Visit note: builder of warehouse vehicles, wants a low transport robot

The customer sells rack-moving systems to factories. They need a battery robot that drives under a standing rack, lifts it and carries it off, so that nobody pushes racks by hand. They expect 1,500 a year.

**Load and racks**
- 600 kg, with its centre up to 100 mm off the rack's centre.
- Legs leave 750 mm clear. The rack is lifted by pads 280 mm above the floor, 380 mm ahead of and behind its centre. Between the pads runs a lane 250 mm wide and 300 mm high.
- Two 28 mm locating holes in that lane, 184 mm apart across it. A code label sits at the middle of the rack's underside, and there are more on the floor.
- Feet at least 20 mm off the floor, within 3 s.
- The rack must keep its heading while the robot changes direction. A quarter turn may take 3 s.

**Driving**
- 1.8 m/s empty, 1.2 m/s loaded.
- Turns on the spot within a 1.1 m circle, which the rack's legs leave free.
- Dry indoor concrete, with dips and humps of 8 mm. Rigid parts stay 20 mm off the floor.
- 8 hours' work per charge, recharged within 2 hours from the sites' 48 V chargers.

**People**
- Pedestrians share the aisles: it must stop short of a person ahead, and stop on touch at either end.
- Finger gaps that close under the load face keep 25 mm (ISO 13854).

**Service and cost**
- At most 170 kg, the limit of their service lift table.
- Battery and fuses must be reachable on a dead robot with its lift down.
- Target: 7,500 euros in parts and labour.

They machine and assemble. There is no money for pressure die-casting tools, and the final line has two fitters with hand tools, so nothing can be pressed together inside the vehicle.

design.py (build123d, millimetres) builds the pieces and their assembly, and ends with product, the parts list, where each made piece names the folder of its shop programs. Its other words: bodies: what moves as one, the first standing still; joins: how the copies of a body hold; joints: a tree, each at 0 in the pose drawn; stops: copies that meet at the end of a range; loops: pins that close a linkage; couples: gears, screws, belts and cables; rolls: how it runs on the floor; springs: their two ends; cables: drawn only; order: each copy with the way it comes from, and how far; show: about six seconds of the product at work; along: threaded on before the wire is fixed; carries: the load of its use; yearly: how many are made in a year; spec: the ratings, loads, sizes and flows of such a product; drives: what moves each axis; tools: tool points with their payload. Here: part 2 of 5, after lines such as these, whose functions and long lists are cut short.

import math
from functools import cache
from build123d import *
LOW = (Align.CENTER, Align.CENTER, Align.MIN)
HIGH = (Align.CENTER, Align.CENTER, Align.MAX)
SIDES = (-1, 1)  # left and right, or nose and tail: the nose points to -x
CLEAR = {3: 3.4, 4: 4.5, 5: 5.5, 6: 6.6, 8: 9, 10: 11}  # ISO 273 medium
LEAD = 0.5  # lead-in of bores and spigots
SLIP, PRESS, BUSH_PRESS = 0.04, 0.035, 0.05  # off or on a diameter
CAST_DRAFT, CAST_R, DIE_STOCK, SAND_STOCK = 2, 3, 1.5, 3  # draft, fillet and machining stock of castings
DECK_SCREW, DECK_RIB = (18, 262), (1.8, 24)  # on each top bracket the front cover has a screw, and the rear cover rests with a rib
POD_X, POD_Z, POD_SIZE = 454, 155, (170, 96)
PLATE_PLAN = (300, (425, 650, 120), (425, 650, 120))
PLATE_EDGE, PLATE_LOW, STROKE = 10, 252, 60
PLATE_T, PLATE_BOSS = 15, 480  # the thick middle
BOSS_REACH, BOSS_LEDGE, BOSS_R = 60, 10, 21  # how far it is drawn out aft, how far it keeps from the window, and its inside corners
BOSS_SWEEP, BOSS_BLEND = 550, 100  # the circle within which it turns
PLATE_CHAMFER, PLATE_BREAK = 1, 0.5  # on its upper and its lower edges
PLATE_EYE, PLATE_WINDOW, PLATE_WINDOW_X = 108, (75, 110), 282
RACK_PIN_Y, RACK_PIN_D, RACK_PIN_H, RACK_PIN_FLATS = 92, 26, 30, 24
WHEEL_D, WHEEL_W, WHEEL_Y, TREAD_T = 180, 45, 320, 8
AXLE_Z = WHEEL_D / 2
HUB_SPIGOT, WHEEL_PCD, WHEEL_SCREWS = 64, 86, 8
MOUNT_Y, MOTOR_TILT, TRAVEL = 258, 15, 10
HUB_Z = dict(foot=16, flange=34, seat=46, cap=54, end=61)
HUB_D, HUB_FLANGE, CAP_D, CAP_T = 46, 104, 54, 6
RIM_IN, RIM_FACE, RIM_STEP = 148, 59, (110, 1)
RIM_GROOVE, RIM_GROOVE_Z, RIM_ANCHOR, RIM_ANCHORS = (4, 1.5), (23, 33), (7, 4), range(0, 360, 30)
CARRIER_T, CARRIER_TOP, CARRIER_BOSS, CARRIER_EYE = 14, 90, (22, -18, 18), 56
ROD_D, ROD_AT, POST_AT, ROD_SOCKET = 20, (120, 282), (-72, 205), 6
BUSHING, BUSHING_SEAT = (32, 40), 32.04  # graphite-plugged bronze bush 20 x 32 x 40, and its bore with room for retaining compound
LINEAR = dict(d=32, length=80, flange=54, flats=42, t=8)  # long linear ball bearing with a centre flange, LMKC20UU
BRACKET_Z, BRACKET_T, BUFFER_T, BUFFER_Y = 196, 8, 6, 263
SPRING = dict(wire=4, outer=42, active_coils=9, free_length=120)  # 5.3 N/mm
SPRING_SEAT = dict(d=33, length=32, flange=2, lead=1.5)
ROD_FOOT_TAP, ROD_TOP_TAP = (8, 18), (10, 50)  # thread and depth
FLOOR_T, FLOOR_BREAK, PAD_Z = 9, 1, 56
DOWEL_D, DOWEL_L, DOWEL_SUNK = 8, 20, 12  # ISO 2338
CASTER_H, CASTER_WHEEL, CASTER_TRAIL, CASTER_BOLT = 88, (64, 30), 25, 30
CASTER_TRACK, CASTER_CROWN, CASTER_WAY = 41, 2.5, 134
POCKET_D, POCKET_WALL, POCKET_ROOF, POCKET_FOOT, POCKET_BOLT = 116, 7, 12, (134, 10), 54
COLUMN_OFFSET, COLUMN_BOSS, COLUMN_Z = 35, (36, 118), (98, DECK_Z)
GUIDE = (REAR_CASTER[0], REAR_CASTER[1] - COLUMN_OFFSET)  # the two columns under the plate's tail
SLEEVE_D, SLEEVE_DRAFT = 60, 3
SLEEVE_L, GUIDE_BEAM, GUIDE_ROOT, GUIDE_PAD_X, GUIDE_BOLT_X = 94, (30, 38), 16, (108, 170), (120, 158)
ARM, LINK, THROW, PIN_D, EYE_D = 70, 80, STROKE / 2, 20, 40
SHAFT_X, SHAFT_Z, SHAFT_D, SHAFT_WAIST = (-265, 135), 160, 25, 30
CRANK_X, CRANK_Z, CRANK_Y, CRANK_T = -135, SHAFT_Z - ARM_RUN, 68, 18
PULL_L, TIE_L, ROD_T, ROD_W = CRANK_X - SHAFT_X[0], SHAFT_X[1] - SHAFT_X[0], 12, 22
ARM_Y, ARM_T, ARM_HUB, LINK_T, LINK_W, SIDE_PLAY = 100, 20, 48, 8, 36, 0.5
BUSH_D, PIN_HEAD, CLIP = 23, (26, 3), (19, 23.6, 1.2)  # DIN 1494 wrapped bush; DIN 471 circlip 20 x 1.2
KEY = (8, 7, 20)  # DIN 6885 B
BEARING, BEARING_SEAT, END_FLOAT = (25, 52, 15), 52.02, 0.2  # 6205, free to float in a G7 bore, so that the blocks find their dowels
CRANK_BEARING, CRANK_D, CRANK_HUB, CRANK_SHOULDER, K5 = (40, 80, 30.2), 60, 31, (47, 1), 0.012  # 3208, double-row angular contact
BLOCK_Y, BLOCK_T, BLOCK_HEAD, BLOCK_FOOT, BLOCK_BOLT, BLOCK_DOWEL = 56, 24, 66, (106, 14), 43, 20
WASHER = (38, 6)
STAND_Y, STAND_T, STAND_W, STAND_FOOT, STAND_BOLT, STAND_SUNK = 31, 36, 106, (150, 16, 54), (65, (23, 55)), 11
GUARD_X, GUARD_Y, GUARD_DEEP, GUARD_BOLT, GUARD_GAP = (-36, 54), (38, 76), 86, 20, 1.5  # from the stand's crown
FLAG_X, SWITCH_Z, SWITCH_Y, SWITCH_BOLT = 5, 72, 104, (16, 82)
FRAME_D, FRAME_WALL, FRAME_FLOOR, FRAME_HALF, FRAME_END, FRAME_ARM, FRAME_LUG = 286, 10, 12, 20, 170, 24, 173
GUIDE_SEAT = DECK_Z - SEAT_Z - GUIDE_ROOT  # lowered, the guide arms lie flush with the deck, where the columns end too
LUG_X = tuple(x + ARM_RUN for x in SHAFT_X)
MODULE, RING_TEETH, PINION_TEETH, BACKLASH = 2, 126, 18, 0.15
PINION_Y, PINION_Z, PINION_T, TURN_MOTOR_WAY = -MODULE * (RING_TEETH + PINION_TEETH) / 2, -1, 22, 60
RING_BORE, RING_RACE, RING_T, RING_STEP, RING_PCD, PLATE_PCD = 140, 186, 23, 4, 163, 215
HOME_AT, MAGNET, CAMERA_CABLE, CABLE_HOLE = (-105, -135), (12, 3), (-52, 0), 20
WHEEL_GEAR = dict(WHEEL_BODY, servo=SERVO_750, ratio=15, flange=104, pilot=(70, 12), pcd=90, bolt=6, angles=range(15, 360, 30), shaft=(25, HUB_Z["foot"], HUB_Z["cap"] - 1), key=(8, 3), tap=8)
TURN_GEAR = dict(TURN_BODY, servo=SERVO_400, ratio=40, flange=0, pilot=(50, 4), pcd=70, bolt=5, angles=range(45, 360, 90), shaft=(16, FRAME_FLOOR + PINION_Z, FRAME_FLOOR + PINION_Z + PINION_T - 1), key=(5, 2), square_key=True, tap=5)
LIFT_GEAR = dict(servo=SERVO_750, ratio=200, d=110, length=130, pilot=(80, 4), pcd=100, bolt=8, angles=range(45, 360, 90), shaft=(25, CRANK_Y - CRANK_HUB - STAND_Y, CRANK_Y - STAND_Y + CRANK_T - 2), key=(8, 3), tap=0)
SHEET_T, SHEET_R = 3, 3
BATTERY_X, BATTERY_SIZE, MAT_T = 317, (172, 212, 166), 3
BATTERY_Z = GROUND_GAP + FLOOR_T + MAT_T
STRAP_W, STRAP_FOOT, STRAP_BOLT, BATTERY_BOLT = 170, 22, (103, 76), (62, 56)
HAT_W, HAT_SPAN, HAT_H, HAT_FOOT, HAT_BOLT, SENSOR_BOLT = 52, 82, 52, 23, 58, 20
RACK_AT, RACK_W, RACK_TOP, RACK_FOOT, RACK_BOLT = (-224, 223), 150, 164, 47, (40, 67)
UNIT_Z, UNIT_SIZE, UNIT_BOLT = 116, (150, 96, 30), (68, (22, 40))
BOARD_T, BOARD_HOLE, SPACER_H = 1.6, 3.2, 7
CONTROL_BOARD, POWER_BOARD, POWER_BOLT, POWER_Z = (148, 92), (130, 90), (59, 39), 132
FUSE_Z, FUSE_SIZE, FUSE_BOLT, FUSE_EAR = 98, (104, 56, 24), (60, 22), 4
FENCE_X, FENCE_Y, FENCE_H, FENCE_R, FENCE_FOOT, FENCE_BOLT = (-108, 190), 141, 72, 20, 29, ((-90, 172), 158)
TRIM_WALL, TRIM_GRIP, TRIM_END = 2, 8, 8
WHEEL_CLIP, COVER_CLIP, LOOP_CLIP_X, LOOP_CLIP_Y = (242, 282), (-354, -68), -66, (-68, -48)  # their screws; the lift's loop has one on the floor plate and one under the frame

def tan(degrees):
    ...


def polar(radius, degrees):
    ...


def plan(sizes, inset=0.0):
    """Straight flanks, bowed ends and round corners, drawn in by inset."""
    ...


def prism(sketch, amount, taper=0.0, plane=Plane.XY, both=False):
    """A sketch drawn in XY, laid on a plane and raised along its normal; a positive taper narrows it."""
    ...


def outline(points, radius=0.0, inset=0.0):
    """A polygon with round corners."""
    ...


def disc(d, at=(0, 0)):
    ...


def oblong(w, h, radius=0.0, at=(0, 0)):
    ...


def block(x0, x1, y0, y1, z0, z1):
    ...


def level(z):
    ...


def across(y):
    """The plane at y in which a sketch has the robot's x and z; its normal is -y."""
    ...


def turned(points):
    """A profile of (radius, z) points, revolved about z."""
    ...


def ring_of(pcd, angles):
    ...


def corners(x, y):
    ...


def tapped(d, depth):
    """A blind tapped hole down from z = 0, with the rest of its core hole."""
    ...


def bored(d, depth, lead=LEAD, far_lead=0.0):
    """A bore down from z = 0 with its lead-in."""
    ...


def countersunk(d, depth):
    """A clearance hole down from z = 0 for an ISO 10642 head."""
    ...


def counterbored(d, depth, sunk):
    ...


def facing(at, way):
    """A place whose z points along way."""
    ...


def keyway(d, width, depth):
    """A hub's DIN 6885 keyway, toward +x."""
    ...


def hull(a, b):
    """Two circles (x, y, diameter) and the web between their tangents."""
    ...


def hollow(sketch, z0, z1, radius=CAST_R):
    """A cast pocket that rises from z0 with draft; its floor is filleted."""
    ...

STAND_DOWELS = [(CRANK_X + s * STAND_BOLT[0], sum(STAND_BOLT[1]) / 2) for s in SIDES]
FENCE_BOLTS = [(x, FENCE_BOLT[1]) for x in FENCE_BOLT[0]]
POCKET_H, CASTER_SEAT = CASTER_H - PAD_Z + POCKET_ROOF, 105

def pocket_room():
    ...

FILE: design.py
def pocket_casting():
    """A raised cup over a caster; z = 0 is its foot. The boss takes a column of the lift."""
    r, roof, stock = POCKET_D / 2, CASTER_H - PAD_Z, DIE_STOCK
    with BuildPart() as part:
        add(prism(oblong(POCKET_FOOT[0] + 2 * stock, POCKET_FOOT[0] + 2 * stock, 14), POCKET_FOOT[1] + stock, CAST_DRAFT, level(-stock)))
        add(prism(disc(2 * (r + POCKET_WALL)), POCKET_H, CAST_DRAFT))
        fillet(part.edges().filter_by(GeomType.CIRCLE).group_by(Axis.Z)[-1], 5)
        add(prism(disc(COLUMN_BOSS[0], (0, COLUMN_OFFSET)), COLUMN_BOSS[1] - CASTER_H - 1, CAST_DRAFT, level(roof + 1)))
        fillet([e for e in part.edges() if e.is_closed and e.is_interior], 2)
        add([pocket_room(), prism(disc(ROD_D - 2 * stock, (0, COLUMN_OFFSET)), COLUMN_Z[0] - COLUMN_BOSS[1] + stock, CAST_DRAFT, level(COLUMN_BOSS[1] - PAD_Z))], mode=Mode.SUBTRACT)
    return part.part


def make_caster_pocket():
    roof, top = CASTER_H - PAD_Z, COLUMN_BOSS[1] - PAD_Z
    with BuildPart() as part:
        add(pocket_casting())
        add([prism(oblong(200, 200), -5), prism(disc(CASTER_SEAT), roof), block(-99, 99, -POCKET_FOOT[0] / 2, -99, 0, 20)], mode=Mode.SUBTRACT)
        with Locations(*[(x, y, POCKET_FOOT[1]) for x, y in corners(POCKET_BOLT, POCKET_BOLT)]):
            Hole(CLEAR[8] / 2, POCKET_FOOT[1] + 1)
        with Locations(*[(x, y, POCKET_H) for x, y in corners(CASTER_BOLT, CASTER_BOLT)]):
            add(countersunk(8, POCKET_ROOF + 1), mode=Mode.SUBTRACT)
        with Locations((0, COLUMN_OFFSET, top)):
            add(bored(ROD_D, COLUMN_BOSS[1] - COLUMN_Z[0]), mode=Mode.SUBTRACT)
        with Locations(facing((0, COLUMN_OFFSET, roof), (0, 0, -1))):
            add(countersunk(8, POCKET_ROOF), mode=Mode.SUBTRACT)
    return part.part


def make_caster_plate():
    with BuildPart() as part:
        add(prism(oblong(80, 80, 11), -8))
        with Locations((0, 0, -8)):
            Cylinder(32, 7, align=HIGH)
        with Locations(*corners(CASTER_BOLT, CASTER_BOLT)):
            Hole(4, 8)
        Hole(8, 15)
    return part.part


def make_caster_fork():
    """The swivelling part, a web between two wheels; z = 0 is the top of the caster's plate, and the wheels trail toward +x."""
    axle, web, end = CASTER_WHEEL[0] / 2 - CASTER_H, (CASTER_TRACK - CASTER_WHEEL[1]) / 2 - SIDE_PLAY, (CASTER_TRACK + CASTER_WHEEL[1]) / 2 + SIDE_PLAY
    with BuildPart() as part:
        with Locations((0, 0, -15.05)):
            Cylinder(34, 5, align=HIGH)
            Cylinder(7.98, 12, align=LOW)
        with BuildSketch(Plane.XZ):
            add(outline([(-22, -19), (30, -19), (CASTER_TRAIL + 11, axle), (CASTER_TRAIL - 10, axle - 6)]))
            add(disc(18, (CASTER_TRAIL, axle)))  # ends 23 off the floor, 3 of them for the treads to flatten
        extrude(amount=web, both=True)
        add(prism(disc(11.96, (CASTER_TRAIL, axle)), end, plane=Plane.XZ, both=True))
        add([prism(disc(18, (CASTER_TRAIL, axle)), -side * 2, plane=across(side * end)) for side in SIDES])
    return part.part


def make_caster_wheel():
    """Crowned, and free of its twin: the two roll round each other as the caster swivels."""
    r, half = CASTER_WHEEL[0] / 2, CASTER_WHEEL[1] / 2
    with BuildPart() as part:
        with BuildSketch(Plane.XZ):
            with BuildLine():
                crown = ThreePointArc((r - CASTER_CROWN, -half), (r, 0), (r - CASTER_CROWN, half))
                Polyline(crown @ 1, (6, half), (6, -half), crown @ 0)
            make_face()
        revolve(axis=Axis.Z)
    return part.part


ROD_L, COLUMN_L = BRACKET_Z - PAD_Z + ROD_SOCKET, COLUMN_Z[1] - COLUMN_Z[0]


def rod(length):
    """Ground shafting, tapped at its foot."""
    with BuildPart() as part:
        Cylinder(ROD_D / 2 - 0.01, length, align=LOW)
        chamfer(part.edges().filter_by(GeomType.CIRCLE), 1)
        with Locations(facing((0, 0, 0), (0, 0, -1))):
            add(tapped(*ROD_FOOT_TAP), mode=Mode.SUBTRACT)
    return part.part


def make_guide_rod():
    """The top bracket's long screws are 15 into its thread before they load the springs: they draw the bracket down, and let it up again until the springs are slack."""
    with BuildPart() as part:
        add(rod(ROD_L))
        with Locations((0, 0, ROD_L)):
            add(tapped(*ROD_TOP_TAP), mode=Mode.SUBTRACT)
    return part.part


def make_lift_column():
    return rod(COLUMN_L)


def sleeve(outside, inside, length):
    with BuildPart() as part:
        Cylinder(outside / 2, length, align=LOW)
        Cylinder(inside / 2, length, align=LOW, mode=Mode.SUBTRACT)
    return part.part


def make_guide_bush():
    """Bonded into its bore with retaining compound."""
    return sleeve(BUSHING[0], ROD_D + 0.06, BUSHING[1])


# ---------------------------------------------------------------- Drive modules
SPRING_Z = AXLE_Z + CARRIER_BOSS[2] + LINEAR["t"]
SPRING_L = BRACKET_Z - SPRING_SEAT["flange"] - SPRING_Z
CARRIER_BOLTS = ring_of(WHEEL_GEAR["pcd"], range(30, 360, 60))
CARRIER_WINDOW = [(-34, 62), (34, 62), (26, 76), (-26, 76)]
ROD_OUT, CARRIER_SEAT = ROD_AT[1] - MOUNT_Y, ROD_AT[0] - 25


def make_linear_bearing():
    """z = 0 is the flange's underside. It is bonded into the carrier, and the spring stands on its flange, round its upper half."""
    with BuildPart() as part:
        with BuildSketch():
            Circle(LINEAR["flange"] / 2)
            Rectangle(LINEAR["flats"], LINEAR["flats"], mode=Mode.INTERSECT)
        extrude(amount=LINEAR["t"])
        with Locations((0, 0, LINEAR["t"] / 2)):
            Cylinder(LINEAR["d"] / 2, LINEAR["length"])
            Cylinder(ROD_D / 2 + 0.01, LINEAR["length"], mode=Mode.SUBTRACT)
    return part.part


def carrier_core(side):
    """The cored hole for a linear bearing."""
    low, high, wide = CARRIER_BOSS[1] - 2 * DIE_STOCK, CARRIER_BOSS[2] + 2 * DIE_STOCK, LINEAR["d"] / 2 - DIE_STOCK
    return turned([(0, 0), (wide, 0), (wide - 1, high - low), (0, high - low)]).moved(facing((side * ROD_AT[0], low, ROD_OUT), (0, 1, 0)))


def carrier_casting():
    """A bridge from rod to rod that the reducer hangs in."""
    (r, low, high), stock = CARRIER_BOSS, DIE_STOCK
    half = [(-30, -CARRIER_EYE), (-CARRIER_EYE, -30), (-CARRIER_EYE - 6, low + 2), (-ROD_AT[0], low + 2), (-ROD_AT[0], high - 2), (-ROD_AT[0] + r + 9, high - 2), (-ROD_AT[0] + r + 14, high + 16), (-42, CARRIER_TOP + stock)]
    with BuildPart() as part:
        add(prism(outline(half + [(-x, y) for x, y in reversed(half)], 4), CARRIER_T + stock, CAST_DRAFT, level(-stock)))
        for opening in (outline(CARRIER_WINDOW, 5), disc(WHEEL_GEAR["pilot"][0] - 3 * stock)):
            add(prism(opening, CARRIER_T + stock + 2, -CAST_DRAFT, level(-stock - 1)), mode=Mode.SUBTRACT)
        for side in SIDES:
            with BuildPart() as boss:
                add(prism(oblong(2 * r + 3, high - low + 3.6 * stock, at=(side * ROD_AT[0], (low + high) / 2)), ROD_OUT + r - 1 + stock, CAST_DRAFT, level(-stock)))
                fillet(boss.faces().sort_by(Axis.Z)[-1].edges().sort_by(Axis.X)[::3], 16)
            add(carrier_core(side), mode=Mode.SUBTRACT)
    return part.part


def make_carrier():
    r, low, high = CARRIER_BOSS
    with BuildPart() as part:
        add(carrier_casting())
        add([prism(oblong(400, 400), -5), block(-99, 99, CARRIER_TOP, 99, 0, 20)], mode=Mode.SUBTRACT)
        add([block(side * CARRIER_SEAT, side * 200, y, y + way * 9, -1, 60) for side in SIDES for way, y in zip(SIDES, (low, high))], mode=Mode.SUBTRACT)
        with Locations(facing((0, 0, 0), (0, 0, -1))):
            add(bored(WHEEL_GEAR["pilot"][0], CARRIER_T + 1), mode=Mode.SUBTRACT)
        with Locations(*[(x, y, CARRIER_T) for x, y in CARRIER_BOLTS]):
            add(counterbored(6, CARRIER_T + 1, 4), mode=Mode.SUBTRACT)
        with Locations(*[facing((side * ROD_AT[0], high, ROD_OUT), (0, 1, 0)) for side in SIDES]):
            add(bored(BUSHING_SEAT, high - low + 1), mode=Mode.SUBTRACT)
    return part.part


def make_spring():
    return sleeve(SPRING["outer"], SPRING["outer"] - 2 * SPRING["wire"], SPRING_L)


def spring_seat_profile():
    """The outside from the tip to the flange, and the bore from the tip; z = 0 lies under the top bracket."""
    r, bore, tip, lead, t = SPRING_SEAT["d"] / 2, (ROD_D + 0.5) / 2, -SPRING_SEAT["length"], SPRING_SEAT["lead"], SPRING_SEAT["flange"]
    return [(r - lead, tip), (r, tip + lead), (r, -t), (SPRING["outer"] / 2, -t), (SPRING["outer"] / 2, 0)], [(bore + lead, tip), (bore, tip + lead), (bore, 0)]


def make_spring_seat():
    """It centres the spring's upper end on the rod, which it reaches while the spring is still slack."""
    outside, inside = spring_seat_profile()
    return turned(outside + inside[::-1])


BUFFER_RING = (40, ROD_D + 0.4)


def make_buffer_ring():
    return sleeve(*BUFFER_RING, BUFFER_T)


def make_buffer():
    with BuildPart() as part:
        Cone(8.4, 10, BUFFER_T, align=HIGH)
    return part.part


TOP_BRACKET_BOLTS = [(-ROD_AT[0], ROD_AT[1]), ROD_AT, POST_AT]
TOP_BRACKET_TAP = (-DECK_SCREW[0], DECK_SCREW[1])


def top_bracket_outline():
    (x, y), (px, py), edge, seat = ROD_AT, POST_AT, 17, SPRING["outer"] / 2 + 1
    with BuildSketch() as shape:
        add(outline([(-x - seat, y + seat), (-x - seat, y - seat), (px - 10, py - edge), (px + 20, py - edge), (40, py + 8), (x + seat, y - seat), (x + seat, y + seat)], edge - 1))
        add(outline([(-96, 281), (-72, 234), (-40, 250), (-26, 281)], 6), mode=Mode.SUBTRACT)
        add(outline([(26, 281), (36, 248), (102, 281)], 6), mode=Mode.SUBTRACT)
    return shape.sketch


def make_top_bracket():
    with BuildPart() as part:
        add(prism(top_bracket_outline(), BRACKET_T))
        with Locations(*TOP_BRACKET_BOLTS):
            Hole(CLEAR[ROD_TOP_TAP[0]] / 2)
        with Locations(TOP_BRACKET_TAP):
            Hole(5 / 2)
    return part.part


WHEEL_BOLTS = ring_of(WHEEL_PCD, [(k + 0.5) * 360 / WHEEL_SCREWS for k in range(WHEEL_SCREWS)])
RIM_Z0, RIM_Z1, RIM_D = WHEEL_Y - WHEEL_W - MOUNT_Y, WHEEL_Y - MOUNT_Y, WHEEL_D - 2 * TREAD_T
HUB_KEYWAY = 3.3


def hub_profile():
    """The neck with the flange's back, the flange's face with the spigot, and the inside."""
    z, bore, spigot, cap = HUB_Z, WHEEL_GEAR["shaft"][0] / 2, (HUB_SPIGOT - SLIP) / 2, CAP_D / 2 + 1
    neck = [(HUB_D / 2 - 1, z["foot"]), (HUB_D / 2, z["foot"] + 1), (HUB_D / 2, z["flange"] - 3), (HUB_D / 2 + 3, z["flange"]), (HUB_FLANGE / 2, z["flange"])]
    face = [(HUB_FLANGE / 2, z["seat"]), (spigot, z["seat"]), (spigot, z["end"] - 1), (spigot - 1, z["end"])]
    return neck, face, [(cap + LEAD, z["end"]), (cap, z["end"] - LEAD), (cap, z["cap"]), (bore, z["cap"]), (bore, z["foot"] + LEAD), (bore + LEAD, z["foot"])]


def make_wheel_hub():
    z = HUB_Z
    with BuildPart() as part:
        add(turned(sum(hub_profile(), [])))
        add(prism(keyway(WHEEL_GEAR["shaft"][0], KEY[0], HUB_KEYWAY), z["end"]), mode=Mode.SUBTRACT)
        with Locations(*WHEEL_BOLTS):
            Hole(6 / 2, z["end"])
    return part.part


def rim_profile():
    r, seat, bore, inner, step, rise = RIM_D / 2, HUB_Z["seat"], HUB_SPIGOT / 2, RIM_IN / 2, RIM_STEP[0] / 2, RIM_STEP[1]
    dish = [(inner + 2, RIM_Z1), (inner - 2, RIM_FACE + rise), (step + rise, RIM_FACE + rise), (step - rise, RIM_FACE)]
    return [(bore, RIM_FACE), (bore, seat + LEAD), (bore + LEAD, seat), (inner - 3, seat), (inner, seat - 3), (inner, RIM_Z0), (r, RIM_Z0), (r, RIM_Z1), *dish]


def on_anchor(angle):
    return facing((*polar(RIM_D / 2, angle), (HUB_Z["seat"] + RIM_FACE) / 2), (*polar(1, angle), 0))


def tread_keys():
    """Two grooves hold the tread against side force, and a ring of blind holes against torque."""
    (wide, deep), (d, depth) = RIM_GROOVE, RIM_ANCHOR
    grooves = [sleeve(RIM_D + 2, RIM_D - 2 * deep, wide).moved(Pos(0, 0, z)) for z in RIM_GROOVE_Z]
    anchor = turned([(0, 1), (d / 2, 1), (d / 2, -depth), (0, -depth - d / 2 * tan(31))])
    return grooves + [anchor.moved(on_anchor(angle)) for angle in RIM_ANCHORS]


def make_wheel_rim():
    with BuildPart() as part:
        add(turned(rim_profile()))
        add(tread_keys(), mode=Mode.SUBTRACT)
        with Locations(*[(x, y, RIM_FACE) for x, y in WHEEL_BOLTS]):
            add(counterbored(6, RIM_FACE - HUB_Z["seat"] + 1, 6), mode=Mode.SUBTRACT)
    return part.part


def make_tread():
    with BuildPart() as part:
        with Locations((0, 0, RIM_Z0)):
            Cylinder(WHEEL_D / 2, WHEEL_W, align=LOW)
        fillet(part.edges().filter_by(GeomType.CIRCLE), 4)
        Hole(RIM_D / 2, RIM_Z1 + 1)
        add(tread_keys())
    return part.part


def end_washer(d, t, screw):
    with BuildPart() as part:
        Cylinder(d / 2, t, align=LOW)
        chamfer(part.edges().filter_by(GeomType.CIRCLE).sort_by(Axis.Z)[-1], LEAD)
        with Locations((0, 0, t)):
            add(countersunk(screw, t + 1), mode=Mode.SUBTRACT)
    return part.part


def make_hub_cap():
    return end_washer(CAP_D, CAP_T, 8)


# ---------------------------------------------------------------- Lift linkage
BLOCK_H = SHAFT_Z - PAD_Z
BLOCK_ROOT = 12  # the fillet in which the pedestal meets its foot
BLOCK_POCKET = [(-19, 22 - BLOCK_H), (19, 22 - BLOCK_H), (16, -38), (-16, -38)]
BLOCK_EYE = 44
DOWEL_SOCKET = (DOWEL_D + 0.02, DOWEL_L - DOWEL_SUNK + 2)


def block_casting(stock=DIE_STOCK):
    """A pedestal for a cross shaft, about the shaft; z = 0 faces the robot's middle, y is up."""
    foot, top, r = -BLOCK_H - stock, BLOCK_FOOT[1] - BLOCK_H + 0.5, BLOCK_HEAD / 2
    half = [(BLOCK_FOOT[0] / 2, foot), (BLOCK_FOOT[0] / 2, top), (r, top), (r, 0)]
    with BuildSketch() as shape:
        add(outline(half + [(-x, y) for x, y in reversed(half)]))
        roots, toes = shape.vertices().filter_by_position(Axis.Y, top - 0.1, top + 0.1).group_by(lambda corner: abs(corner.X))
        fillet(roots, BLOCK_ROOT)
        fillet(toes, 2.5)
        Circle(r)
    with BuildPart() as part:
        add(prism(shape.sketch, BLOCK_T + stock, 1, level(-stock)))
        add(hollow(outline(BLOCK_POCKET, 6), 8, BLOCK_T + 1), mode=Mode.SUBTRACT)
        add(prism(disc(BLOCK_EYE - 3 * stock), BLOCK_T + stock + 1, -CAST_DRAFT, level(-stock)), mode=Mode.SUBTRACT)
    return part.part


def make_bearing_block():
    with BuildPart() as part:
        add(block_casting())
        add(block(-99, 99, -BLOCK_H, 99, 0, 99), mode=Mode.INTERSECT)
        with Locations(facing((0, 0, 0), (0, 0, -1))):
            add([bored(BEARING_SEAT, BEARING[2] + END_FLOAT), bored(BLOCK_EYE, BLOCK_T + 1, 0)], mode=Mode.SUBTRACT)
        with Locations(*[facing((s * BLOCK_BOLT, BLOCK_FOOT[1] - BLOCK_H - 1, BLOCK_T / 2), (0, 1, 0)) for s in SIDES]):
            Hole(CLEAR[10] / 2, BLOCK_FOOT[1])
            Cylinder(8.5, BLOCK_ROOT, align=LOW, mode=Mode.SUBTRACT)
        with Locations(*[facing((s * BLOCK_DOWEL, -BLOCK_H, BLOCK_T / 2), (0, -1, 0)) for s in SIDES]):
            add(bored(*DOWEL_SOCKET), mode=Mode.SUBTRACT)
    return part.part


SHAFT_END = ARM_Y + ARM_T - 1
KEY_SEAT = (ARM_Y + KEY[2] / 2, 4)  # middle, depth
BEARING_END = BLOCK_Y + BEARING[2]


def shaft_profile():
    """Half of a cross shaft from its middle: waist, bearing seat (k5), seat of spacer and arm."""
    tight, slip = (SHAFT_D + K5) / 2, (SHAFT_D - SLIP) / 2
    return [(SHAFT_WAIST / 2, BLOCK_Y), (tight, BLOCK_Y), (tight, BEARING_END - 0.5), (slip, BEARING_END - 0.2), (slip, SHAFT_END - LEAD), (slip - LEAD, SHAFT_END), (0, SHAFT_END)]


def key_outline(length, width):
    with BuildSketch() as shape:
        SlotOverall(length, width, rotation=90)
    return shape.sketch


def on_key_seat(side):
    return Plane((SHAFT_D / 2 - KEY_SEAT[1], 0, side * KEY_SEAT[0]), x_dir=(0, 1, 0), z_dir=(1, 0, 0))


def make_cross_shaft():
    half = shaft_profile()
    with BuildPart() as part:
        add(turned(half + [(r, -z) for r, z in reversed(half)]))
        for side in SIDES:
            add(prism(key_outline(2 * KEY[2], KEY[0]), 10, plane=on_key_seat(side)).moved(Pos(0, 0, side * (KEY[2] - KEY[0]) / 2)), mode=Mode.SUBTRACT)
            with Locations(facing((0, 0, side * SHAFT_END), (0, 0, side))):
                add(tapped(8, 16), mode=Mode.SUBTRACT)
    return part.part


def make_key():
    """Shut in between the spacer and the end washer."""
    return prism(oblong(KEY[0] - 0.02, KEY[2] - 0.1), KEY[1])


def make_bearing_inner():
    return sleeve(33.6, BEARING[0], BEARING[2])


def make_bearing_outer():
    return sleeve(BEARING[1], 33.7, BEARING[2])


def make_crank_bearing_inner():
    return sleeve(52, CRANK_BEARING[0], CRANK_BEARING[2])


def make_crank_bearing_outer():
    return sleeve(CRANK_BEARING[1], 52.1, CRANK_BEARING[2])


SPACER = (32, SHAFT_D + 0.2, ARM_Y - BEARING_END)


def make_shaft_spacer():
    return sleeve(*SPACER)


def make_end_washer():
    return end_washer(*WASHER, 8)


def arm_outline(lever):
    with BuildSketch() as shape:
        add(hull((0, 0, ARM_HUB), (ARM, 0, EYE_D)))
        if lever:
            add(hull((0, 0, ARM_HUB), (0, -ARM, EYE_D)))
            fillet(shape.vertices().sort_by_distance((ARM_HUB / 2, -ARM_HUB / 2))[0], 20)
    return shape.sketch


def arm(lever):
    with BuildPart() as part:
        add(prism(arm_outline(lever), ARM_T))
        for at, d in [((0, 0), SHAFT_D), ((ARM, 0), BUSH_D)] + [((0, -ARM), PIN_D)] * lever:
            with Locations((*at, ARM_T)):
                add(bored(d, ARM_T + 1), mode=Mode.SUBTRACT)
        add(prism(keyway(SHAFT_D, KEY[0], HUB_KEYWAY), ARM_T), mode=Mode.SUBTRACT)
        if lever:
            add(prism(disc(6, (-ARM, ARM_T / 2)), -EYE_D, plane=Plane.YZ), mode=Mode.SUBTRACT)  # for the lever pin's set screw
    return part.part


def make_bell_crank():
    return arm(True)


def make_lift_arm():
    return arm(False)


CRANK_L, JOURNAL = CRANK_T + CRANK_HUB, ROD_T + 3 * SIDE_PLAY
PIN_TIP, GROOVE_W = 2.5, CLIP[2] + 0.1
CRANK_PIN_L = JOURNAL + GROOVE_W + PIN_TIP


def crank_outline():
    return hull((0, 0, CRANK_D), (THROW, 0, EYE_D))


def crank_casting(stock=1):
    """The web and its pin, with stock on both, and the cored hub."""
    with BuildPart() as part:
        add(prism(crank_outline(), CRANK_T + stock, plane=level(-stock)))
        add(prism(disc(CRANK_SHOULDER[0]), CRANK_L + stock))
        fillet([e for e in part.edges() if e.is_closed and e.is_interior], CRANK_SHOULDER[1] / 2)
        add(prism(disc(PIN_D + 2, (THROW, 0)), -CRANK_PIN_L - stock))
        Hole(LIFT_GEAR["shaft"][0] / 2 - 1.5)
    return part.part


def make_crank():
    """Its hub runs in a double-row bearing that takes the pull rod's 6.3 kN and its 260 N m of overhang: 8.8 kN on the outer row, of 18 static. The reducer gives only torque."""
    seat, step, pin, groove = (CRANK_BEARING[0] + K5) / 2, CRANK_T + CRANK_SHOULDER[1], (PIN_D - SLIP) / 2, CLIP[0] / 2
    around_pin = turned([(PIN_D, 0), (pin, 0), (pin, JOURNAL), (groove, JOURNAL), (groove, JOURNAL + GROOVE_W), (pin, JOURNAL + GROOVE_W), (pin, CRANK_PIN_L - LEAD), (pin - LEAD, CRANK_PIN_L), (PIN_D, CRANK_PIN_L)])
    with BuildPart() as part:
        add(crank_casting(0))
        add(turned([(CRANK_D, step), (seat, step), (seat, CRANK_L - LEAD), (seat - LEAD, CRANK_L), (CRANK_D, CRANK_L)]), mode=Mode.SUBTRACT)
        with Locations((0, 0, CRANK_L)):
            add(bored(LIFT_GEAR["shaft"][0], CRANK_L + 1), mode=Mode.SUBTRACT)
        with Locations(facing((THROW, 0, 0), (0, 0, -1))):
            add(around_pin, mode=Mode.SUBTRACT)
        add(prism(keyway(LIFT_GEAR["shaft"][0], KEY[0], HUB_KEYWAY).rotate(Axis.Z, 180), CRANK_L), mode=Mode.SUBTRACT)
        add(prism(disc(6, (0, CRANK_T / 2)), -CRANK_D, plane=Plane.YZ), mode=Mode.SUBTRACT)
    return part.part


def link_outline():
    with BuildSketch() as shape:
        with Locations((LINK / 2, 0)):
            SlotCenterToCenter(LINK, LINK_W)
    return shape.sketch

def bar(shape, t, length, d):
    with BuildPart() as part:
        add(prism(shape, t))
        with Locations((0, 0, t), (length, 0, t)):
            add(bored(d, t + 1), mode=Mode.SUBTRACT)
    return part.part


def make_link_plate():
    return bar(link_outline(), LINK_T, LINK, PIN_D)


FLAG = (16, 30)  # the tie rod's flag, which the end switches see: width, reach below the rod's middle
FLAG_ALONG = FLAG_X - SHAFT_X[0]


def rod_outline(length, flag=False):
    with BuildSketch() as shape:
        add([disc(EYE_D), disc(EYE_D, (length, 0)), oblong(length, ROD_W, at=(length / 2, 0))])
        fillet([v for v in shape.vertices() if abs(abs(v.Y) - ROD_W / 2) < 0.01], 20)
        if flag:
            add(oblong(FLAG[0], FLAG[1], at=(FLAG_ALONG, -FLAG[1] / 2)))
            fillet([v for v in shape.vertices() if abs(abs(v.X - FLAG_ALONG) - FLAG[0] / 2) < 0.01], 4)
    return shape.sketch


def make_pull_rod():
    return bar(rod_outline(PULL_L), ROD_T, PULL_L, BUSH_D)


def make_tie_rod():
    return bar(rod_outline(TIE_L, True), ROD_T, TIE_L, BUSH_D)


def make_long_bush():
    return sleeve(BUSH_D + BUSH_PRESS, PIN_D + PRESS + 0.04, ARM_T)


def make_short_bush():
    return sleeve(BUSH_D + BUSH_PRESS, PIN_D + PRESS + 0.04, ROD_T)


# Pins count down from under their heads: (end of the tight part, end of the grip). They are pressed home to the head on the bench, and step down where a bush runs.
LINK_PIN = (LINK_T, 2 * (LINK_T + SIDE_PLAY) + ARM_T)
SHORT_PIN = (ARM_T, ARM_T + JOURNAL)
LEVER_PIN = (0, ARM_T + 2 * JOURNAL)  # it slides in by hand, and a set screw keeps it from turning


def pin_profile(tight, grip, stock=0.0):
    head, big, small, end = PIN_HEAD[0] / 2, (PIN_D + PRESS) / 2 + stock, (PIN_D - SLIP) / 2 + stock, -grip - GROOVE_W - PIN_TIP
    points = [(0, PIN_HEAD[1]), (head - LEAD, PIN_HEAD[1]), (head, PIN_HEAD[1] - LEAD), (head, 0)]
    points += [(big, 0), (big, -tight), (small, -tight - 0.3)] if tight else [(small, 0)]
    return points + [(small, -grip), (CLIP[0] / 2, -grip), (CLIP[0] / 2, -grip - GROOVE_W), (small, -grip - GROOVE_W), (small, end + 1), (small - LEAD, end), (0, end)]


def make_link_pin():
    return turned(pin_profile(*LINK_PIN))


def make_lever_pin():
    return turned(pin_profile(*LEVER_PIN))


def make_short_pin():
    return turned(pin_profile(*SHORT_PIN))


def make_clip():
    with BuildPart() as part:
        with BuildSketch():
            add([disc(CLIP[1], (-0.3, 0))] + [disc(4, (11.3, side * 3)) for side in SIDES])
            add([disc(CLIP[0]), oblong(20, 1.6, at=(10, 0))] + [disc(2, (11.3, side * 3)) for side in SIDES], mode=Mode.SUBTRACT)
        extrude(amount=CLIP[2])
    return part.part


STAND_H, STAND_TOP = CRANK_Z - PAD_Z, STAND_W / 2 - 2
STAND_BORE = CRANK_BEARING[1] + 0.03  # G7; one bore takes the reducer's pilot and the crank's bearing, which is bonded in
STAND_HOLES = ring_of(LIFT_GEAR["pcd"], LIFT_GEAR["angles"])
STAND_FEET = [(s * STAND_BOLT[0], y - STAND_Y) for s in SIDES for y in STAND_BOLT[1]]
STAND_SOCKETS = [(x - CRANK_X, -STAND_H, y - STAND_Y) for x, y in STAND_DOWELS]
GUARD_BOLTS = [(s * GUARD_BOLT, STAND_T / 2) for s in SIDES]


def stand_casting(stock=DIE_STOCK):
    """The lift reducer's stand, about its axis; z = 0 faces the reducer, y is up. The feet reach back beside it."""
    span, high, long = STAND_FOOT
    with BuildPart() as part:
        add(prism(oblong(STAND_W, STAND_W - 1, 16), -STAND_T - stock, 1, level(STAND_T)))
        for side in SIDES:
            foot = oblong(20, high + stock + 1.5, 3, (side * (span / 2 - 10), (high - stock - 0.5) / 2 - STAND_H))
            rib = outline([(side * x, y) for x, y in ((span / 2 - 30, 2 - STAND_H), (span / 2 - 15, 2 - STAND_H), (span / 2 - 15, high - STAND_H - 3), (span / 2 - 30, high - STAND_H + 10))])
            add([prism(foot, -long, 1, level(STAND_T)), prism(rib, 2 - STAND_T, 1, level(STAND_T))])
        add(prism(disc(LIFT_GEAR["pilot"][0] - 4 * stock), -STAND_T - stock - 1, -CAST_DRAFT, level(STAND_T)), mode=Mode.SUBTRACT)
    return part.part


def make_reducer_stand():
    with BuildPart() as part:
        add(stand_casting())
        add([block(-STAND_W / 2 - 1, STAND_W / 2 + 1, -99, 99, -9, 0), block(-99, 99, STAND_TOP, 99, -9, 99)], mode=Mode.SUBTRACT)
        add([block(side * (STAND_W / 2 + 1), side * 99, -99, -STAND_H, -99, 99) for side in SIDES], mode=Mode.SUBTRACT)
        with Locations(facing((0, 0, 0), (0, 0, -1))):
            add(bored(STAND_BORE, STAND_T, far_lead=LEAD), mode=Mode.SUBTRACT)
        with Locations(*[(x, y, STAND_T) for x, y in STAND_HOLES]):
            add(counterbored(8, STAND_T + 1, STAND_SUNK), mode=Mode.SUBTRACT)
        with Locations(*[facing((x, STAND_FOOT[1] - STAND_H - 1.5, z), (0, 1, 0)) for x, z in STAND_FEET]):
            Hole(CLEAR[8] / 2, STAND_FOOT[1])
            Cylinder(7, 6, align=LOW, mode=Mode.SUBTRACT)
        with Locations(*[facing(at, (0, -1, 0)) for at in STAND_SOCKETS]):
            add(bored(*DOWEL_SOCKET), mode=Mode.SUBTRACT)
        with Locations(*[facing((x, STAND_TOP, z), (0, 1, 0)) for x, z in GUARD_BOLTS]):
            add(tapped(5, 9), mode=Mode.SUBTRACT)
    return part.part


# ---------------------------------------------------------------- Lift frame, slewing ring and plate
FRAME_PARTING = GUIDE_SEAT + SAND_STOCK
FRAME_FOOT = FRAME_FLOOR - GUIDE_SEAT  # it stands level on its ribs and the guide arms' pads
WEB_X, WEB_Y, RIB_RAMP_X = (68, 124), {-1: 36, 1: 66}, (95, 125)  # the ribs' wide middles, left and right, and where they rise to clear the rear shaft's hubs
RING_TAP, CLIP_TAP = (8, 14.5), (5, 10)  # thread and depth
ARM_MID = ARM_Y + ARM_T / 2
RING_BOLTS = ring_of(RING_PCD, range(15, 360, 30))
PLATE_BOLTS = ring_of(PLATE_PCD, [22.5 + 45 * k for k in range(8)])
TURN_BOLTS = [(x, y + PINION_Y) for x, y in ring_of(TURN_GEAR["pcd"], [a + TURN_MOTOR_WAY for a in TURN_GEAR["angles"]])]
GUIDE_BOLTS = [(x, side * GUIDE[1]) for side in SIDES for x in GUIDE_BOLT_X]
GUIDE_PAD_Y = (ARM_MID + FRAME_ARM / 2 + 4, GUIDE[1] + GUIDE_BEAM[0] / 2)
PLATE_DOWELS = ring_of(PLATE_PCD, (0, 180))
RACK_PINS = [(0, side * RACK_PIN_Y) for side in SIDES]
CAMERA_BOLTS = corners(SENSOR_BOLT, SENSOR_BOLT)
RING_PAD, TURN_PAD, FRAME_SUNK, CHEEK_CUT, PINION_WALL = RING_RACE + 6, 96, 2, 16, 6
FRAME_CLIP = (LOOP_CLIP_X, LOOP_CLIP_Y[1])
CHEEK_Y = [side * (ARM_MID + s * (ARM_T + CHEEK_CUT) / 2) for side in SIDES for s in SIDES]


def both_ways(sketch, z0, z1):
    """A cast body that narrows upward and downward from the frame's parting."""
    with BuildPart() as part:
        add([prism(sketch, z - FRAME_PARTING, CAST_DRAFT, level(FRAME_PARTING)) for z in (z0, z1)])
    return part.part


def frame_arm(side):
    return oblong(LUG_X[1] - LUG_X[0] + EYE_D + 6, FRAME_ARM + 3, 4, (sum(LUG_X) / 2, side * ARM_MID))


def guide_pad(side, root):
    return oblong(GUIDE_PAD_X[1] - GUIDE_PAD_X[0], GUIDE_PAD_Y[1] - root, 4, (sum(GUIDE_PAD_X) / 2, side * (GUIDE_PAD_Y[1] + root) / 2))


def frame_rib(side):
    """Unbroken from eye to eye. Under the pan, which cuts the arm away, it widens and carries the ring; the left one passes round the reducer and takes the P-clip."""
    with BuildSketch() as shape:
        add([frame_arm(side), guide_pad(side, ARM_MID)])
        add(outline([(x, side * y) for x, y in ((-WEB_X[1], ARM_Y), (-WEB_X[0], WEB_Y[side]), (WEB_X[0], WEB_Y[side]), (WEB_X[1], ARM_Y))]))
        add(disc(TURN_PAD + 2, (0, PINION_Y)), mode=Mode.SUBTRACT)
        fillet([corner for corner in shape.vertices() if abs(corner.X) < FRAME_LUG and abs(corner.Y) < GUIDE_PAD_Y[0]], 4)
    ramp = [(RIB_RAMP_X[0], -FRAME_FOOT), (RIB_RAMP_X[1], -FRAME_HALF), (300, -FRAME_HALF), (300, -FRAME_FOOT)]
    with BuildPart() as part:
        add(prism(shape.sketch, -FRAME_FOOT - FRAME_PARTING, CAST_DRAFT, level(FRAME_PARTING)))
        add(prism(outline(ramp), 300, plane=Plane.XZ, both=True), mode=Mode.SUBTRACT)
    return part.part


@cache
def frame_casting(stock=SAND_STOCK):
    """A round pan for the slewing ring, with an arm to each link. Its wall goes round the pinion and ends close under the plate, which keeps fingers from the teeth."""
    r, top = FRAME_D / 2, FRAME_HALF + stock
    with BuildSketch() as floor:
        add([oblong(2 * FRAME_END, 2 * ARM_MID), disc(FRAME_D - 4), disc(28, HOME_AT), oblong(28, 40, at=(HOME_AT[0], HOME_AT[1] + 20))])
    with BuildSketch() as walls:
        Circle(r)
        add(disc(TURN_PAD, (0, PINION_Y)))
        for side in SIDES:
            add(frame_arm(side))
            add(oblong(FRAME_WALL + 1, 2 * ARM_MID, at=(side * (FRAME_END - FRAME_WALL / 2 + 1), 0)))
    with BuildSketch() as well:
        add([disc(FRAME_D - 2 * FRAME_WALL - 2), disc(TURN_PAD - 2 * PINION_WALL, (0, PINION_Y))])
    with BuildPart() as part:
        add(prism(walls.sketch, top - FRAME_PARTING, CAST_DRAFT, level(FRAME_PARTING)))
        add(prism(well.sketch, top + 3, -CAST_DRAFT, level(-FRAME_SUNK)), mode=Mode.SUBTRACT)
        add(prism(walls.sketch, -FRAME_FLOOR - FRAME_PARTING, CAST_DRAFT, level(FRAME_PARTING)))
        add(both_ways(floor.sketch, -FRAME_FLOOR, -FRAME_SUNK))
        for side in SIDES:
            add(prism(guide_pad(side, GUIDE_PAD_Y[0]), -FRAME_FLOOR - stock, CAST_DRAFT, level(FRAME_PARTING)))
            add(frame_rib(side))
        underside = part.faces().filter_by_position(Axis.Z, -FRAME_FLOOR - 0.1, 0.1 - FRAME_FLOOR).sort_by(SortBy.AREA)[-1]
        fillet(underside.edges().filter_by_position(Axis.X, -FRAME_END, FRAME_END), CAST_R)
        add(prism(disc(RING_PAD), FRAME_SUNK + stock + 1, 10, level(-FRAME_SUNK - 1)))
        add(prism(disc(TURN_PAD - 10, (0, PINION_Y)), -stock - 1, CAST_DRAFT, level(1 - FRAME_FLOOR)))
    return part.part


def make_lift_frame():
    with BuildPart() as part:
        add(frame_casting())
        add([block(-300, 300, -300, 300, FRAME_HALF, 40), block(-300, LUG_X[0] - EYE_D / 2, -300, 300, -40, 40)], mode=Mode.SUBTRACT)
        add([block(GUIDE_PAD_X[0] - 1, 300, side * GUIDE_PAD_Y[0], side * 300, GUIDE_SEAT, 40) for side in SIDES], mode=Mode.SUBTRACT)
        add(prism(disc(RING_PAD + 8), 10), mode=Mode.SUBTRACT)
        add(prism(disc(TURN_PAD, (0, PINION_Y)), -5, plane=level(-FRAME_FLOOR)), mode=Mode.SUBTRACT)
        with BuildSketch():
            with Locations(*[(way * (FRAME_LUG + 45), y) for way in SIDES for y in CHEEK_Y]):
                SlotOverall(90, CHEEK_CUT)
        extrude(amount=30, both=True, mode=Mode.SUBTRACT)
        holes = [bored(BUSH_D, ARM_T + 1).moved(facing((x, side * (ARM_Y + ARM_T), 0), (0, side, 0))) for x in LUG_X for side in SIDES]
        holes += [bored(8, FRAME_FLOOR + 1, 0).moved(Pos(*at, GUIDE_SEAT)) for at in GUIDE_BOLTS]
        holes += [tapped(*RING_TAP).moved(Pos(*at)) for at in RING_BOLTS] + [tapped(*CLIP_TAP).moved(facing((*FRAME_CLIP, -FRAME_FOOT), (0, 0, -1)))]
        holes += [countersunk(5, FRAME_FLOOR).moved(Pos(*at, -FRAME_SUNK)) for at in TURN_BOLTS]
        holes += [bored(TURN_GEAR["pilot"][0], FRAME_FLOOR).moved(facing((0, PINION_Y, -FRAME_FLOOR), (0, 0, -1)))]
        holes += [bored(CLEAR[4], FRAME_FLOOR + 1, 0).moved(Pos(*at)) for at in CAMERA_BOLTS]
        holes += [bored(CABLE_HOLE, FRAME_FLOOR + 1, 0).moved(Pos(*CAMERA_CABLE)), bored(12, FRAME_HALF, 0).moved(Pos(*HOME_AT, -FRAME_SUNK))]
        add(holes, mode=Mode.SUBTRACT)
    return part.part


def gear_outline(teeth, backlash):
    """Involute teeth of 20 degrees; one points along +x."""
    pitch = MODULE * teeth / 2
    base, root, tip = pitch * math.cos(math.radians(20)), pitch - 1.25 * MODULE, pitch + MODULE
    involute = lambda r: math.tan(a := math.acos(min(base / r, 1))) - a
    half = lambda r: math.degrees((math.pi * MODULE / 2 - backlash) / (2 * pitch) + involute(pitch) - involute(r))
    start = max(base, root)
    radii = [start, (start + pitch) / 2 - (pitch - start) / 6, pitch, (pitch + tip) / 2, tip]
    edges = []
    for k in range(teeth):
        mid = 360 * k / teeth
        for s in SIDES:
            flank_at = [polar(r, mid + s * half(r)) for r in radii]
            edges += [Edge.make_three_point_arc(*flank_at[:3]), Edge.make_three_point_arc(*flank_at[2:])]
            if start > root:
                edges.append(Edge.make_line(polar(root, mid + s * half(start)), flank_at[0]))
        edges.append(Edge.make_three_point_arc(*[polar(tip, mid + s * half(tip)) for s in (-1, 0, 1)]))
        edges.append(Edge.make_three_point_arc(polar(root, mid + half(start)), polar(root, mid + 180 / teeth), polar(root, mid + 360 / teeth - half(start))))
    return Face(Wire(edges))


RING_SUNK = 9.5


def make_slewing_ring_inner():
    with BuildPart() as part:
        add(sleeve(RING_RACE, RING_BORE, RING_T))
        with Locations(*[(x, y, RING_T) for x, y in RING_BOLTS]):
            add(counterbored(8, RING_T + 1, RING_SUNK), mode=Mode.SUBTRACT)
    return part.part


def make_slewing_ring_outer():
    with BuildPart() as part:
        extrude(gear_outline(RING_TEETH, BACKLASH), RING_T, dir=(0, 0, 1))
        Hole(RING_RACE / 2 + 0.025, RING_T)
        with Locations(*PLATE_BOLTS):
            Hole(8 / 2, RING_T)
        with Locations(*[(x, y, RING_T) for x, y in PLATE_DOWELS]):
            Hole(DOWEL_D / 2, DOWEL_SUNK)
    return part.part


PINION_KEYWAY = 2.3


def make_pinion():
    with BuildPart() as part:
        extrude(gear_outline(PINION_TEETH, BACKLASH), PINION_T, dir=(0, 0, 1))
        with Locations(facing((0, 0, 0), (0, 0, -1))):
            add(bored(TURN_GEAR["shaft"][0], PINION_T + 1), mode=Mode.SUBTRACT)
        add(prism(keyway(TURN_GEAR["shaft"][0], TURN_GEAR["key"][0], PINION_KEYWAY), PINION_T), mode=Mode.SUBTRACT)
    return part.part


PINION_WASHER = (24, 4)


def make_pinion_washer():
    return end_washer(*PINION_WASHER, 5)


MAGNET_SEAT = (MAGNET[0] + 0.2, MAGNET[1])
DOWEL_SLOT = 12


def dowel_slot():
    """The first dowel sets the plate's place. The second only clocks it, in a slot that points at the first."""
    with BuildSketch() as shape:
        with Locations(PLATE_DOWELS[1]):
            SlotOverall(DOWEL_SLOT, DOWEL_SOCKET[0])
    return shape.sketch


def plate_outline():
    with BuildSketch() as shape:
        add(plan(PLATE_PLAN))
        add(oblong(*PLATE_WINDOW, 6, (PLATE_WINDOW_X, 0)), mode=Mode.SUBTRACT)
    return shape.sketch


def plate_boss(grow=0):
    with BuildSketch() as shape:
        with Locations((BOSS_REACH / 2, 0)):
            SlotCenterToCenter(BOSS_REACH, PLATE_BOSS + 2 * grow)
    return shape.sketch


def plate_middle():
    """The thick middle reaches past the window's inner corners on both sides, and carries the bending round them."""
    with BuildSketch() as shape:
        add(plate_boss())
        Circle(BOSS_SWEEP / 2, mode=Mode.INTERSECT)
        fillet(shape.vertices().filter_by_position(Axis.X, BOSS_REACH + 1, BOSS_SWEEP / 2 - 1), BOSS_BLEND)
        add(oblong(*[size + 2 * BOSS_LEDGE for size in PLATE_WINDOW], BOSS_R, (PLATE_WINDOW_X, 0)), mode=Mode.SUBTRACT)
    return shape.sketch


def make_top_plate():
    """z = 0 lies on the slewing ring. A full rack on beams at its ends sinks it 5 mm over the guide arms, which lie 27 below. Two M8 eye bolts in place of its screws hoist a dead robot."""
    with BuildPart() as part:
        add([prism(plate_outline(), -PLATE_EDGE, plane=level(PLATE_T)), prism(plate_middle(), PLATE_T)])
        Hole(PLATE_EYE / 2, PLATE_T)
        add(prism(dowel_slot(), DOWEL_SOCKET[1]), mode=Mode.SUBTRACT)
        chamfer(part.edges().group_by(Axis.Z)[-1], PLATE_CHAMFER)
        boss, brim = part.faces().filter_by(Plane.XY).sort_by(Axis.Z)[:2]
        window = brim.inner_wires().sort_by(SortBy.LENGTH)[0]
        chamfer(boss.edges() + brim.outer_wire().edges() + window.edges(), PLATE_BREAK)
        with Locations(*[(x, y, PLATE_T) for x, y in PLATE_BOLTS]):
            add(countersunk(8, PLATE_T + 1), mode=Mode.SUBTRACT)
        with Locations(*[facing((x, y, 0), (0, 0, -1)) for x, y in RACK_PINS]):
            add(countersunk(8, PLATE_T + 1), mode=Mode.SUBTRACT)
        with Locations(facing((*HOME_AT, 0), (0, 0, -1))):
            add(bored(*MAGNET_SEAT, 0), mode=Mode.SUBTRACT)
        with Locations(facing((*PLATE_DOWELS[0], 0), (0, 0, -1))):
            add(bored(*DOWEL_SOCKET), mode=Mode.SUBTRACT)
    return part.part


RACK_PIN_FOOT, RACK_PIN_THREAD = 7, 14


def rack_pin_profile():
    r = RACK_PIN_D / 2
    return [(0, RACK_PIN_H), (4.5, RACK_PIN_H), (6, RACK_PIN_H - 1.5), (r - 3, 24), (r, 13), (r, 0), (0, 0)]


def make_rack_pin():
    with BuildPart() as part:
        add(turned(rack_pin_profile()))
        add([block(-20, 20, side * RACK_PIN_FLATS / 2, side * 20, RACK_PIN_FOOT, RACK_PIN_H) for side in SIDES], mode=Mode.SUBTRACT)  # for a spanner
        with Locations(facing((0, 0, 0), (0, 0, -1))):
            add(tapped(8, RACK_PIN_THREAD), mode=Mode.SUBTRACT)
    return part.part


GUIDE_END, GUIDE_STEP, GUIDE_SUNK = GUIDE_PAD_X[0] - GUIDE[0], GUIDE_PAD_X[1] + 3 - GUIDE[0], 8
GUIDE_HOLES = [(x - GUIDE[0], 0) for x in GUIDE_BOLT_X]


def guide_casting(stock=DIE_STOCK):
    """A deep beam from the lift frame to the sleeve round a column; z points down from its back."""
    wide, deep = GUIDE_BEAM
    with BuildPart() as part:
        for start, high in ((GUIDE_END - stock, GUIDE_ROOT + stock), (GUIDE_STEP + 1, deep)):
            add(prism(oblong(-start, wide, at=(start / 2, 0)), high, CAST_DRAFT))
        add(prism(disc(SLEEVE_D), SLEEVE_L, SLEEVE_DRAFT))
        add(prism(disc(BUSHING[0] - 2 * stock), -SLEEVE_L, 1.2, level(SLEEVE_L)), mode=Mode.SUBTRACT)
    return part.part


def make_guide_arm():
    """Each arm finds its own column in the play of its screws, and is tightened there."""
    with BuildPart() as part:
        add(guide_casting())
        add([block(-300, GUIDE_STEP, -30, 30, GUIDE_ROOT, SLEEVE_L), block(-300, GUIDE_END, -30, 30, 0, SLEEVE_L)], mode=Mode.SUBTRACT)
        with Locations((0, 0, SLEEVE_L)):
            add(bored(BUSHING_SEAT, BUSHING[1]), mode=Mode.SUBTRACT)
        with Locations(*[facing((x, y, 0), (0, 0, -1)) for x, y in GUIDE_HOLES]):
            add(counterbored(8, GUIDE_ROOT + 1, GUIDE_SUNK), mode=Mode.SUBTRACT)
    return part.part


# ---------------------------------------------------------------- Sheet brackets
def folded(points, width):
    """Sheet along the line of (x, z) points, which is its middle, with round bends; y is across it."""
    with BuildSketch() as section:
        with BuildLine():
            FilletPolyline(*points, radius=SHEET_R + SHEET_T / 2)
        trace(line_width=SHEET_T)
    return prism(section.sketch, width / 2, plane=Plane.XZ, both=True)


def hat_line(span, high, foot):
    """A hat: span and high inside, feet on z = 0."""
    x, t = span / 2 + SHEET_T / 2, SHEET_T / 2
    return [(-x - t - foot, t), (-x, t), (-x, high + t), (x, high + t), (x, t), (x + t + foot, t)]


def pierced(shape, holes):
    """holes: (point on the sheet's middle, direction, diameter)."""
    with BuildPart() as part:
        add(shape)
        add([prism(disc(d), SHEET_T, plane=Plane(at, z_dir=way), both=True) for at, way, d in holes], mode=Mode.SUBTRACT)
    return part.part


UP, AFT, MID_T = (0, 0, 1), (1, 0, 0), SHEET_T / 2
STRAP_SPAN, STRAP_H = BATTERY_SIZE[0] + 2 * SHEET_R, BATTERY_Z + BATTERY_SIZE[2] - PAD_Z
STRAP_LEG = STRAP_SPAN / 2 + SHEET_T
CHARGE_BOLT, CHARGE_EAR = (60, 7), 9
# Each bracket: its line, its width, its clearance holes and its tapped holes.
SENSOR_HAT = (hat_line(HAT_SPAN, HAT_H - SHEET_T, HAT_FOOT), HAT_W,
              [((s * HAT_BOLT, 0, MID_T), UP, CLEAR[6]) for s in SIDES] + [((x, y, HAT_H - MID_T), UP, CLEAR[4]) for x, y in CAMERA_BOLTS], [])
BATTERY_STRAP = (hat_line(STRAP_SPAN, STRAP_H, STRAP_FOOT), STRAP_W,
                 [((x, y, MID_T), UP, CLEAR[6]) for x, y in corners(*STRAP_BOLT)] + [((0, 0, STRAP_H + MID_T), UP, 100)]
                 + [((x, y, STRAP_H + MID_T), UP, CLEAR[5]) for x, y in corners(*BATTERY_BOLT)],
                 [((MID_T - STRAP_LEG, y, POWER_Z - PAD_Z + z), AFT, 3) for y, z in corners(*POWER_BOLT)] + [((STRAP_LEG - MID_T, y, POD_Z - PAD_Z + z), AFT, 3) for y, z in corners(*CHARGE_BOLT)]
                 + [((STRAP_LEG - MID_T, y, FUSE_Z - PAD_Z + z), AFT, 3) for y, z in corners(*FUSE_BOLT)])
UNIT_RACK = ([(MID_T, RACK_TOP - PAD_Z), (MID_T, MID_T), (RACK_FOOT, MID_T)], RACK_W,
             [((RACK_BOLT[0], s * RACK_BOLT[1], MID_T), UP, CLEAR[6]) for s in SIDES],
             [((MID_T, y, UNIT_Z - PAD_Z + z), AFT, 3) for rise in UNIT_BOLT[1] for y, z in corners(UNIT_BOLT[0], rise)])
SWITCH_BRACKET = ([(-MID_T, 36), (-MID_T, MID_T), (SWITCH_BOLT[1] - SWITCH_Y - 9, MID_T)], STROKE + 28,
                  [((SWITCH_BOLT[1] - SWITCH_Y, s * SWITCH_BOLT[0], MID_T), UP, CLEAR[6]) for s in SIDES],
                  [((-MID_T, s * THROW, SWITCH_Z - PAD_Z), AFT, 12) for s in SIDES])
FENCE_MID = sum(FENCE_X) / 2
CABLE_FENCE = ([(MID_T, FENCE_H), (MID_T, MID_T), (FENCE_FOOT, MID_T)], FENCE_X[1] - FENCE_X[0],
               [((y - FENCE_Y, FENCE_MID - x, MID_T), UP, CLEAR[6]) for x, y in FENCE_BOLTS]
               + [((MID_T, 60 * k, z), AFT, 6) for k in range(-2, 3) for z in (20, 37, 54)], [])


def bracket(line, width, holes, taps):
    return pierced(folded(line, width), holes + taps)


def make_sensor_hat():
    return bracket(*SENSOR_HAT)


def make_battery_strap():
    return bracket(*BATTERY_STRAP)


def make_unit_rack():
    return bracket(*UNIT_RACK)


def make_switch_bracket():
    return bracket(*SWITCH_BRACKET)


def fence_view(grow=0.0):
    """The fence's wall from the side, with its round upper corners."""
    return oblong(FENCE_X[1] - FENCE_X[0] + 2 * grow, 2 * (FENCE_H + grow), FENCE_R + grow)


def make_cable_fence():
    """A wall between the tie rod and the power cables; their ties' push-in mounts go into its holes."""
    with BuildPart() as part:
        add(bracket(*CABLE_FENCE))
        fillet(part.edges().filter_by(Axis.X).group_by(Axis.Z)[-1], FENCE_R)
    return part.part


def make_edge_trim():
    """A channel that grips the fence's top edge and both its ends."""
    with BuildPart() as part:
        with BuildSketch(Plane.YZ.offset(-TRIM_WALL)):
            add(fence_view(TRIM_WALL))
            add(fence_view(-TRIM_GRIP), mode=Mode.SUBTRACT)
        extrude(amount=SHEET_T + 2 * TRIM_WALL)
        add(prism(fence_view(), MID_T - PRESS, plane=Plane.YZ.offset(MID_T), both=True), mode=Mode.SUBTRACT)
        split(bisect_by=level(TRIM_END))
    return part.part


GUARD_SIDE, GUARD_BACK = (GUARD_X[0], GUARD_X[1] - 2 * SHEET_R), (GUARD_Y[0], GUARD_Y[1] - 2 * SHEET_R)  # where each wall begins and ends


def make_crank_guard():
    """A roof over the crank, with a wall beside it and one behind; z = 0 lies on the stand's crown."""
    def wall(reach, ends):
        return folded([(GUARD_GAP, MID_T), (reach + MID_T, MID_T), (reach + MID_T, -GUARD_DEEP)], ends[1] - ends[0])

    with BuildPart() as part:
        with Locations(Pos(sum(GUARD_SIDE) / 2, 0) * Rot(0, 0, 90)):
            add(wall(GUARD_Y[1], GUARD_SIDE))
        with Locations((0, sum(GUARD_BACK) / 2)):
            add(wall(GUARD_X[1], GUARD_BACK))
        with Locations(*GUARD_BOLTS):
            Hole(CLEAR[5] / 2, SHEET_T + 1)
    return part.part


def mat_outline():
    return oblong(BATTERY_SIZE[0] + 4, BATTERY_SIZE[1] + 4, 8)


def make_battery_mat():
    return prism(mat_outline(), MAT_T)


# The keyed sockets stand along the boards' short sides, near the screws.
CONTROL_PLUGS = dict(trunk=(63, 22), home=(63, 2), computer=(50, 22), safety=(63, -18), cover=(-62, -18))
POWER_PLUGS = dict(supply=(-56, 29), battery=(-56, 14), drives=(-56, -4), screen=(-56, -23), trunk=(56, 21), brakes=(56, -4))
CONTROL_HOLES, POWER_HOLES = corners(UNIT_BOLT[0], UNIT_BOLT[1][1]), corners(*POWER_BOLT)


def bare_board(size, holes):
    with BuildPart() as part:
        add(prism(oblong(*size, 3), BOARD_T))
        with Locations(*holes):
            Hole(BOARD_HOLE / 2)
    return part.part


def make_control_board():
    return bare_board(CONTROL_BOARD, CONTROL_HOLES)


def make_power_board():
    return bare_board(POWER_BOARD, POWER_HOLES)


# ---------------------------------------------------------------- Bought fasteners
HEADS = {"ISO4762": {3: (5.5, 3), 4: (7, 4), 5: (8.5, 5), 6: (10, 6), 8: (13, 8), 10: (16, 10)}, "ISO7380": {4: (7.6, 2.2), 5: (9.5, 2.75), 10: (17.5, 5.5)}}
HEX_KEY = {3: 2.5, 4: 2.5, 5: 3, 6: 5, 8: 5, 10: 8}
BUTTON_HEAD_KEY = HEX_KEY | {10: 6}


@cache
def make_screw(name):
    """A screw by its standard's name; z = 0 is the face under its head, or the top of a countersunk head or set screw."""
    kind, size = name.split()
    d, length = (float(v) for v in size.lstrip("M").split("x"))
    r, tip = d / 2, min(0.12 * d, 0.6)
    shank = [(0, -length), (r - tip, -length), (r, tip - length)]
    if kind == "TAPPING":
        return turned([(0, -length), (0.1 * d, -length), (r, 0.8 * d - length), (r, 0), (0.95 * d, 0), (0.95 * d, 0.48 * d), (0.64 * d, 0.83 * d), (0, 0.83 * d)])
    if kind in HEADS:
        wide, top = HEADS[kind][d]
        crown = [(wide / 2, 0.9 * top), (0.45 * wide, top)] if kind == "ISO4762" else [(wide / 2, 0.15 * top), (0.45 * wide, 0.4 * top), (0.22 * wide, top)]
        head = [(r, 0), (wide / 2, 0), *crown]
    else:
        top, head = 0, [(r, -0.62 * d), (1.12 * d, 0)] if kind == "ISO10642" else [(r, 0)]
    key = (BUTTON_HEAD_KEY if kind == "ISO7380" else HEX_KEY)[d]
    with BuildPart() as part:
        add(turned(shank + head + [(0, top)]))
        with BuildSketch(level(top)):
            RegularPolygon(min(key, d / 2 if kind == "ISO4026" else d) / 2, 6, major_radius=False)
        extrude(amount=-0.4 * d, mode=Mode.SUBTRACT)
    return part.part


def nut(d, flats, high):
    with BuildPart() as part:
        with BuildSketch():
            RegularPolygon(flats / 2, 6, major_radius=False)
            Circle(d / 2, mode=Mode.SUBTRACT)
        extrude(amount=high)
    return part.part
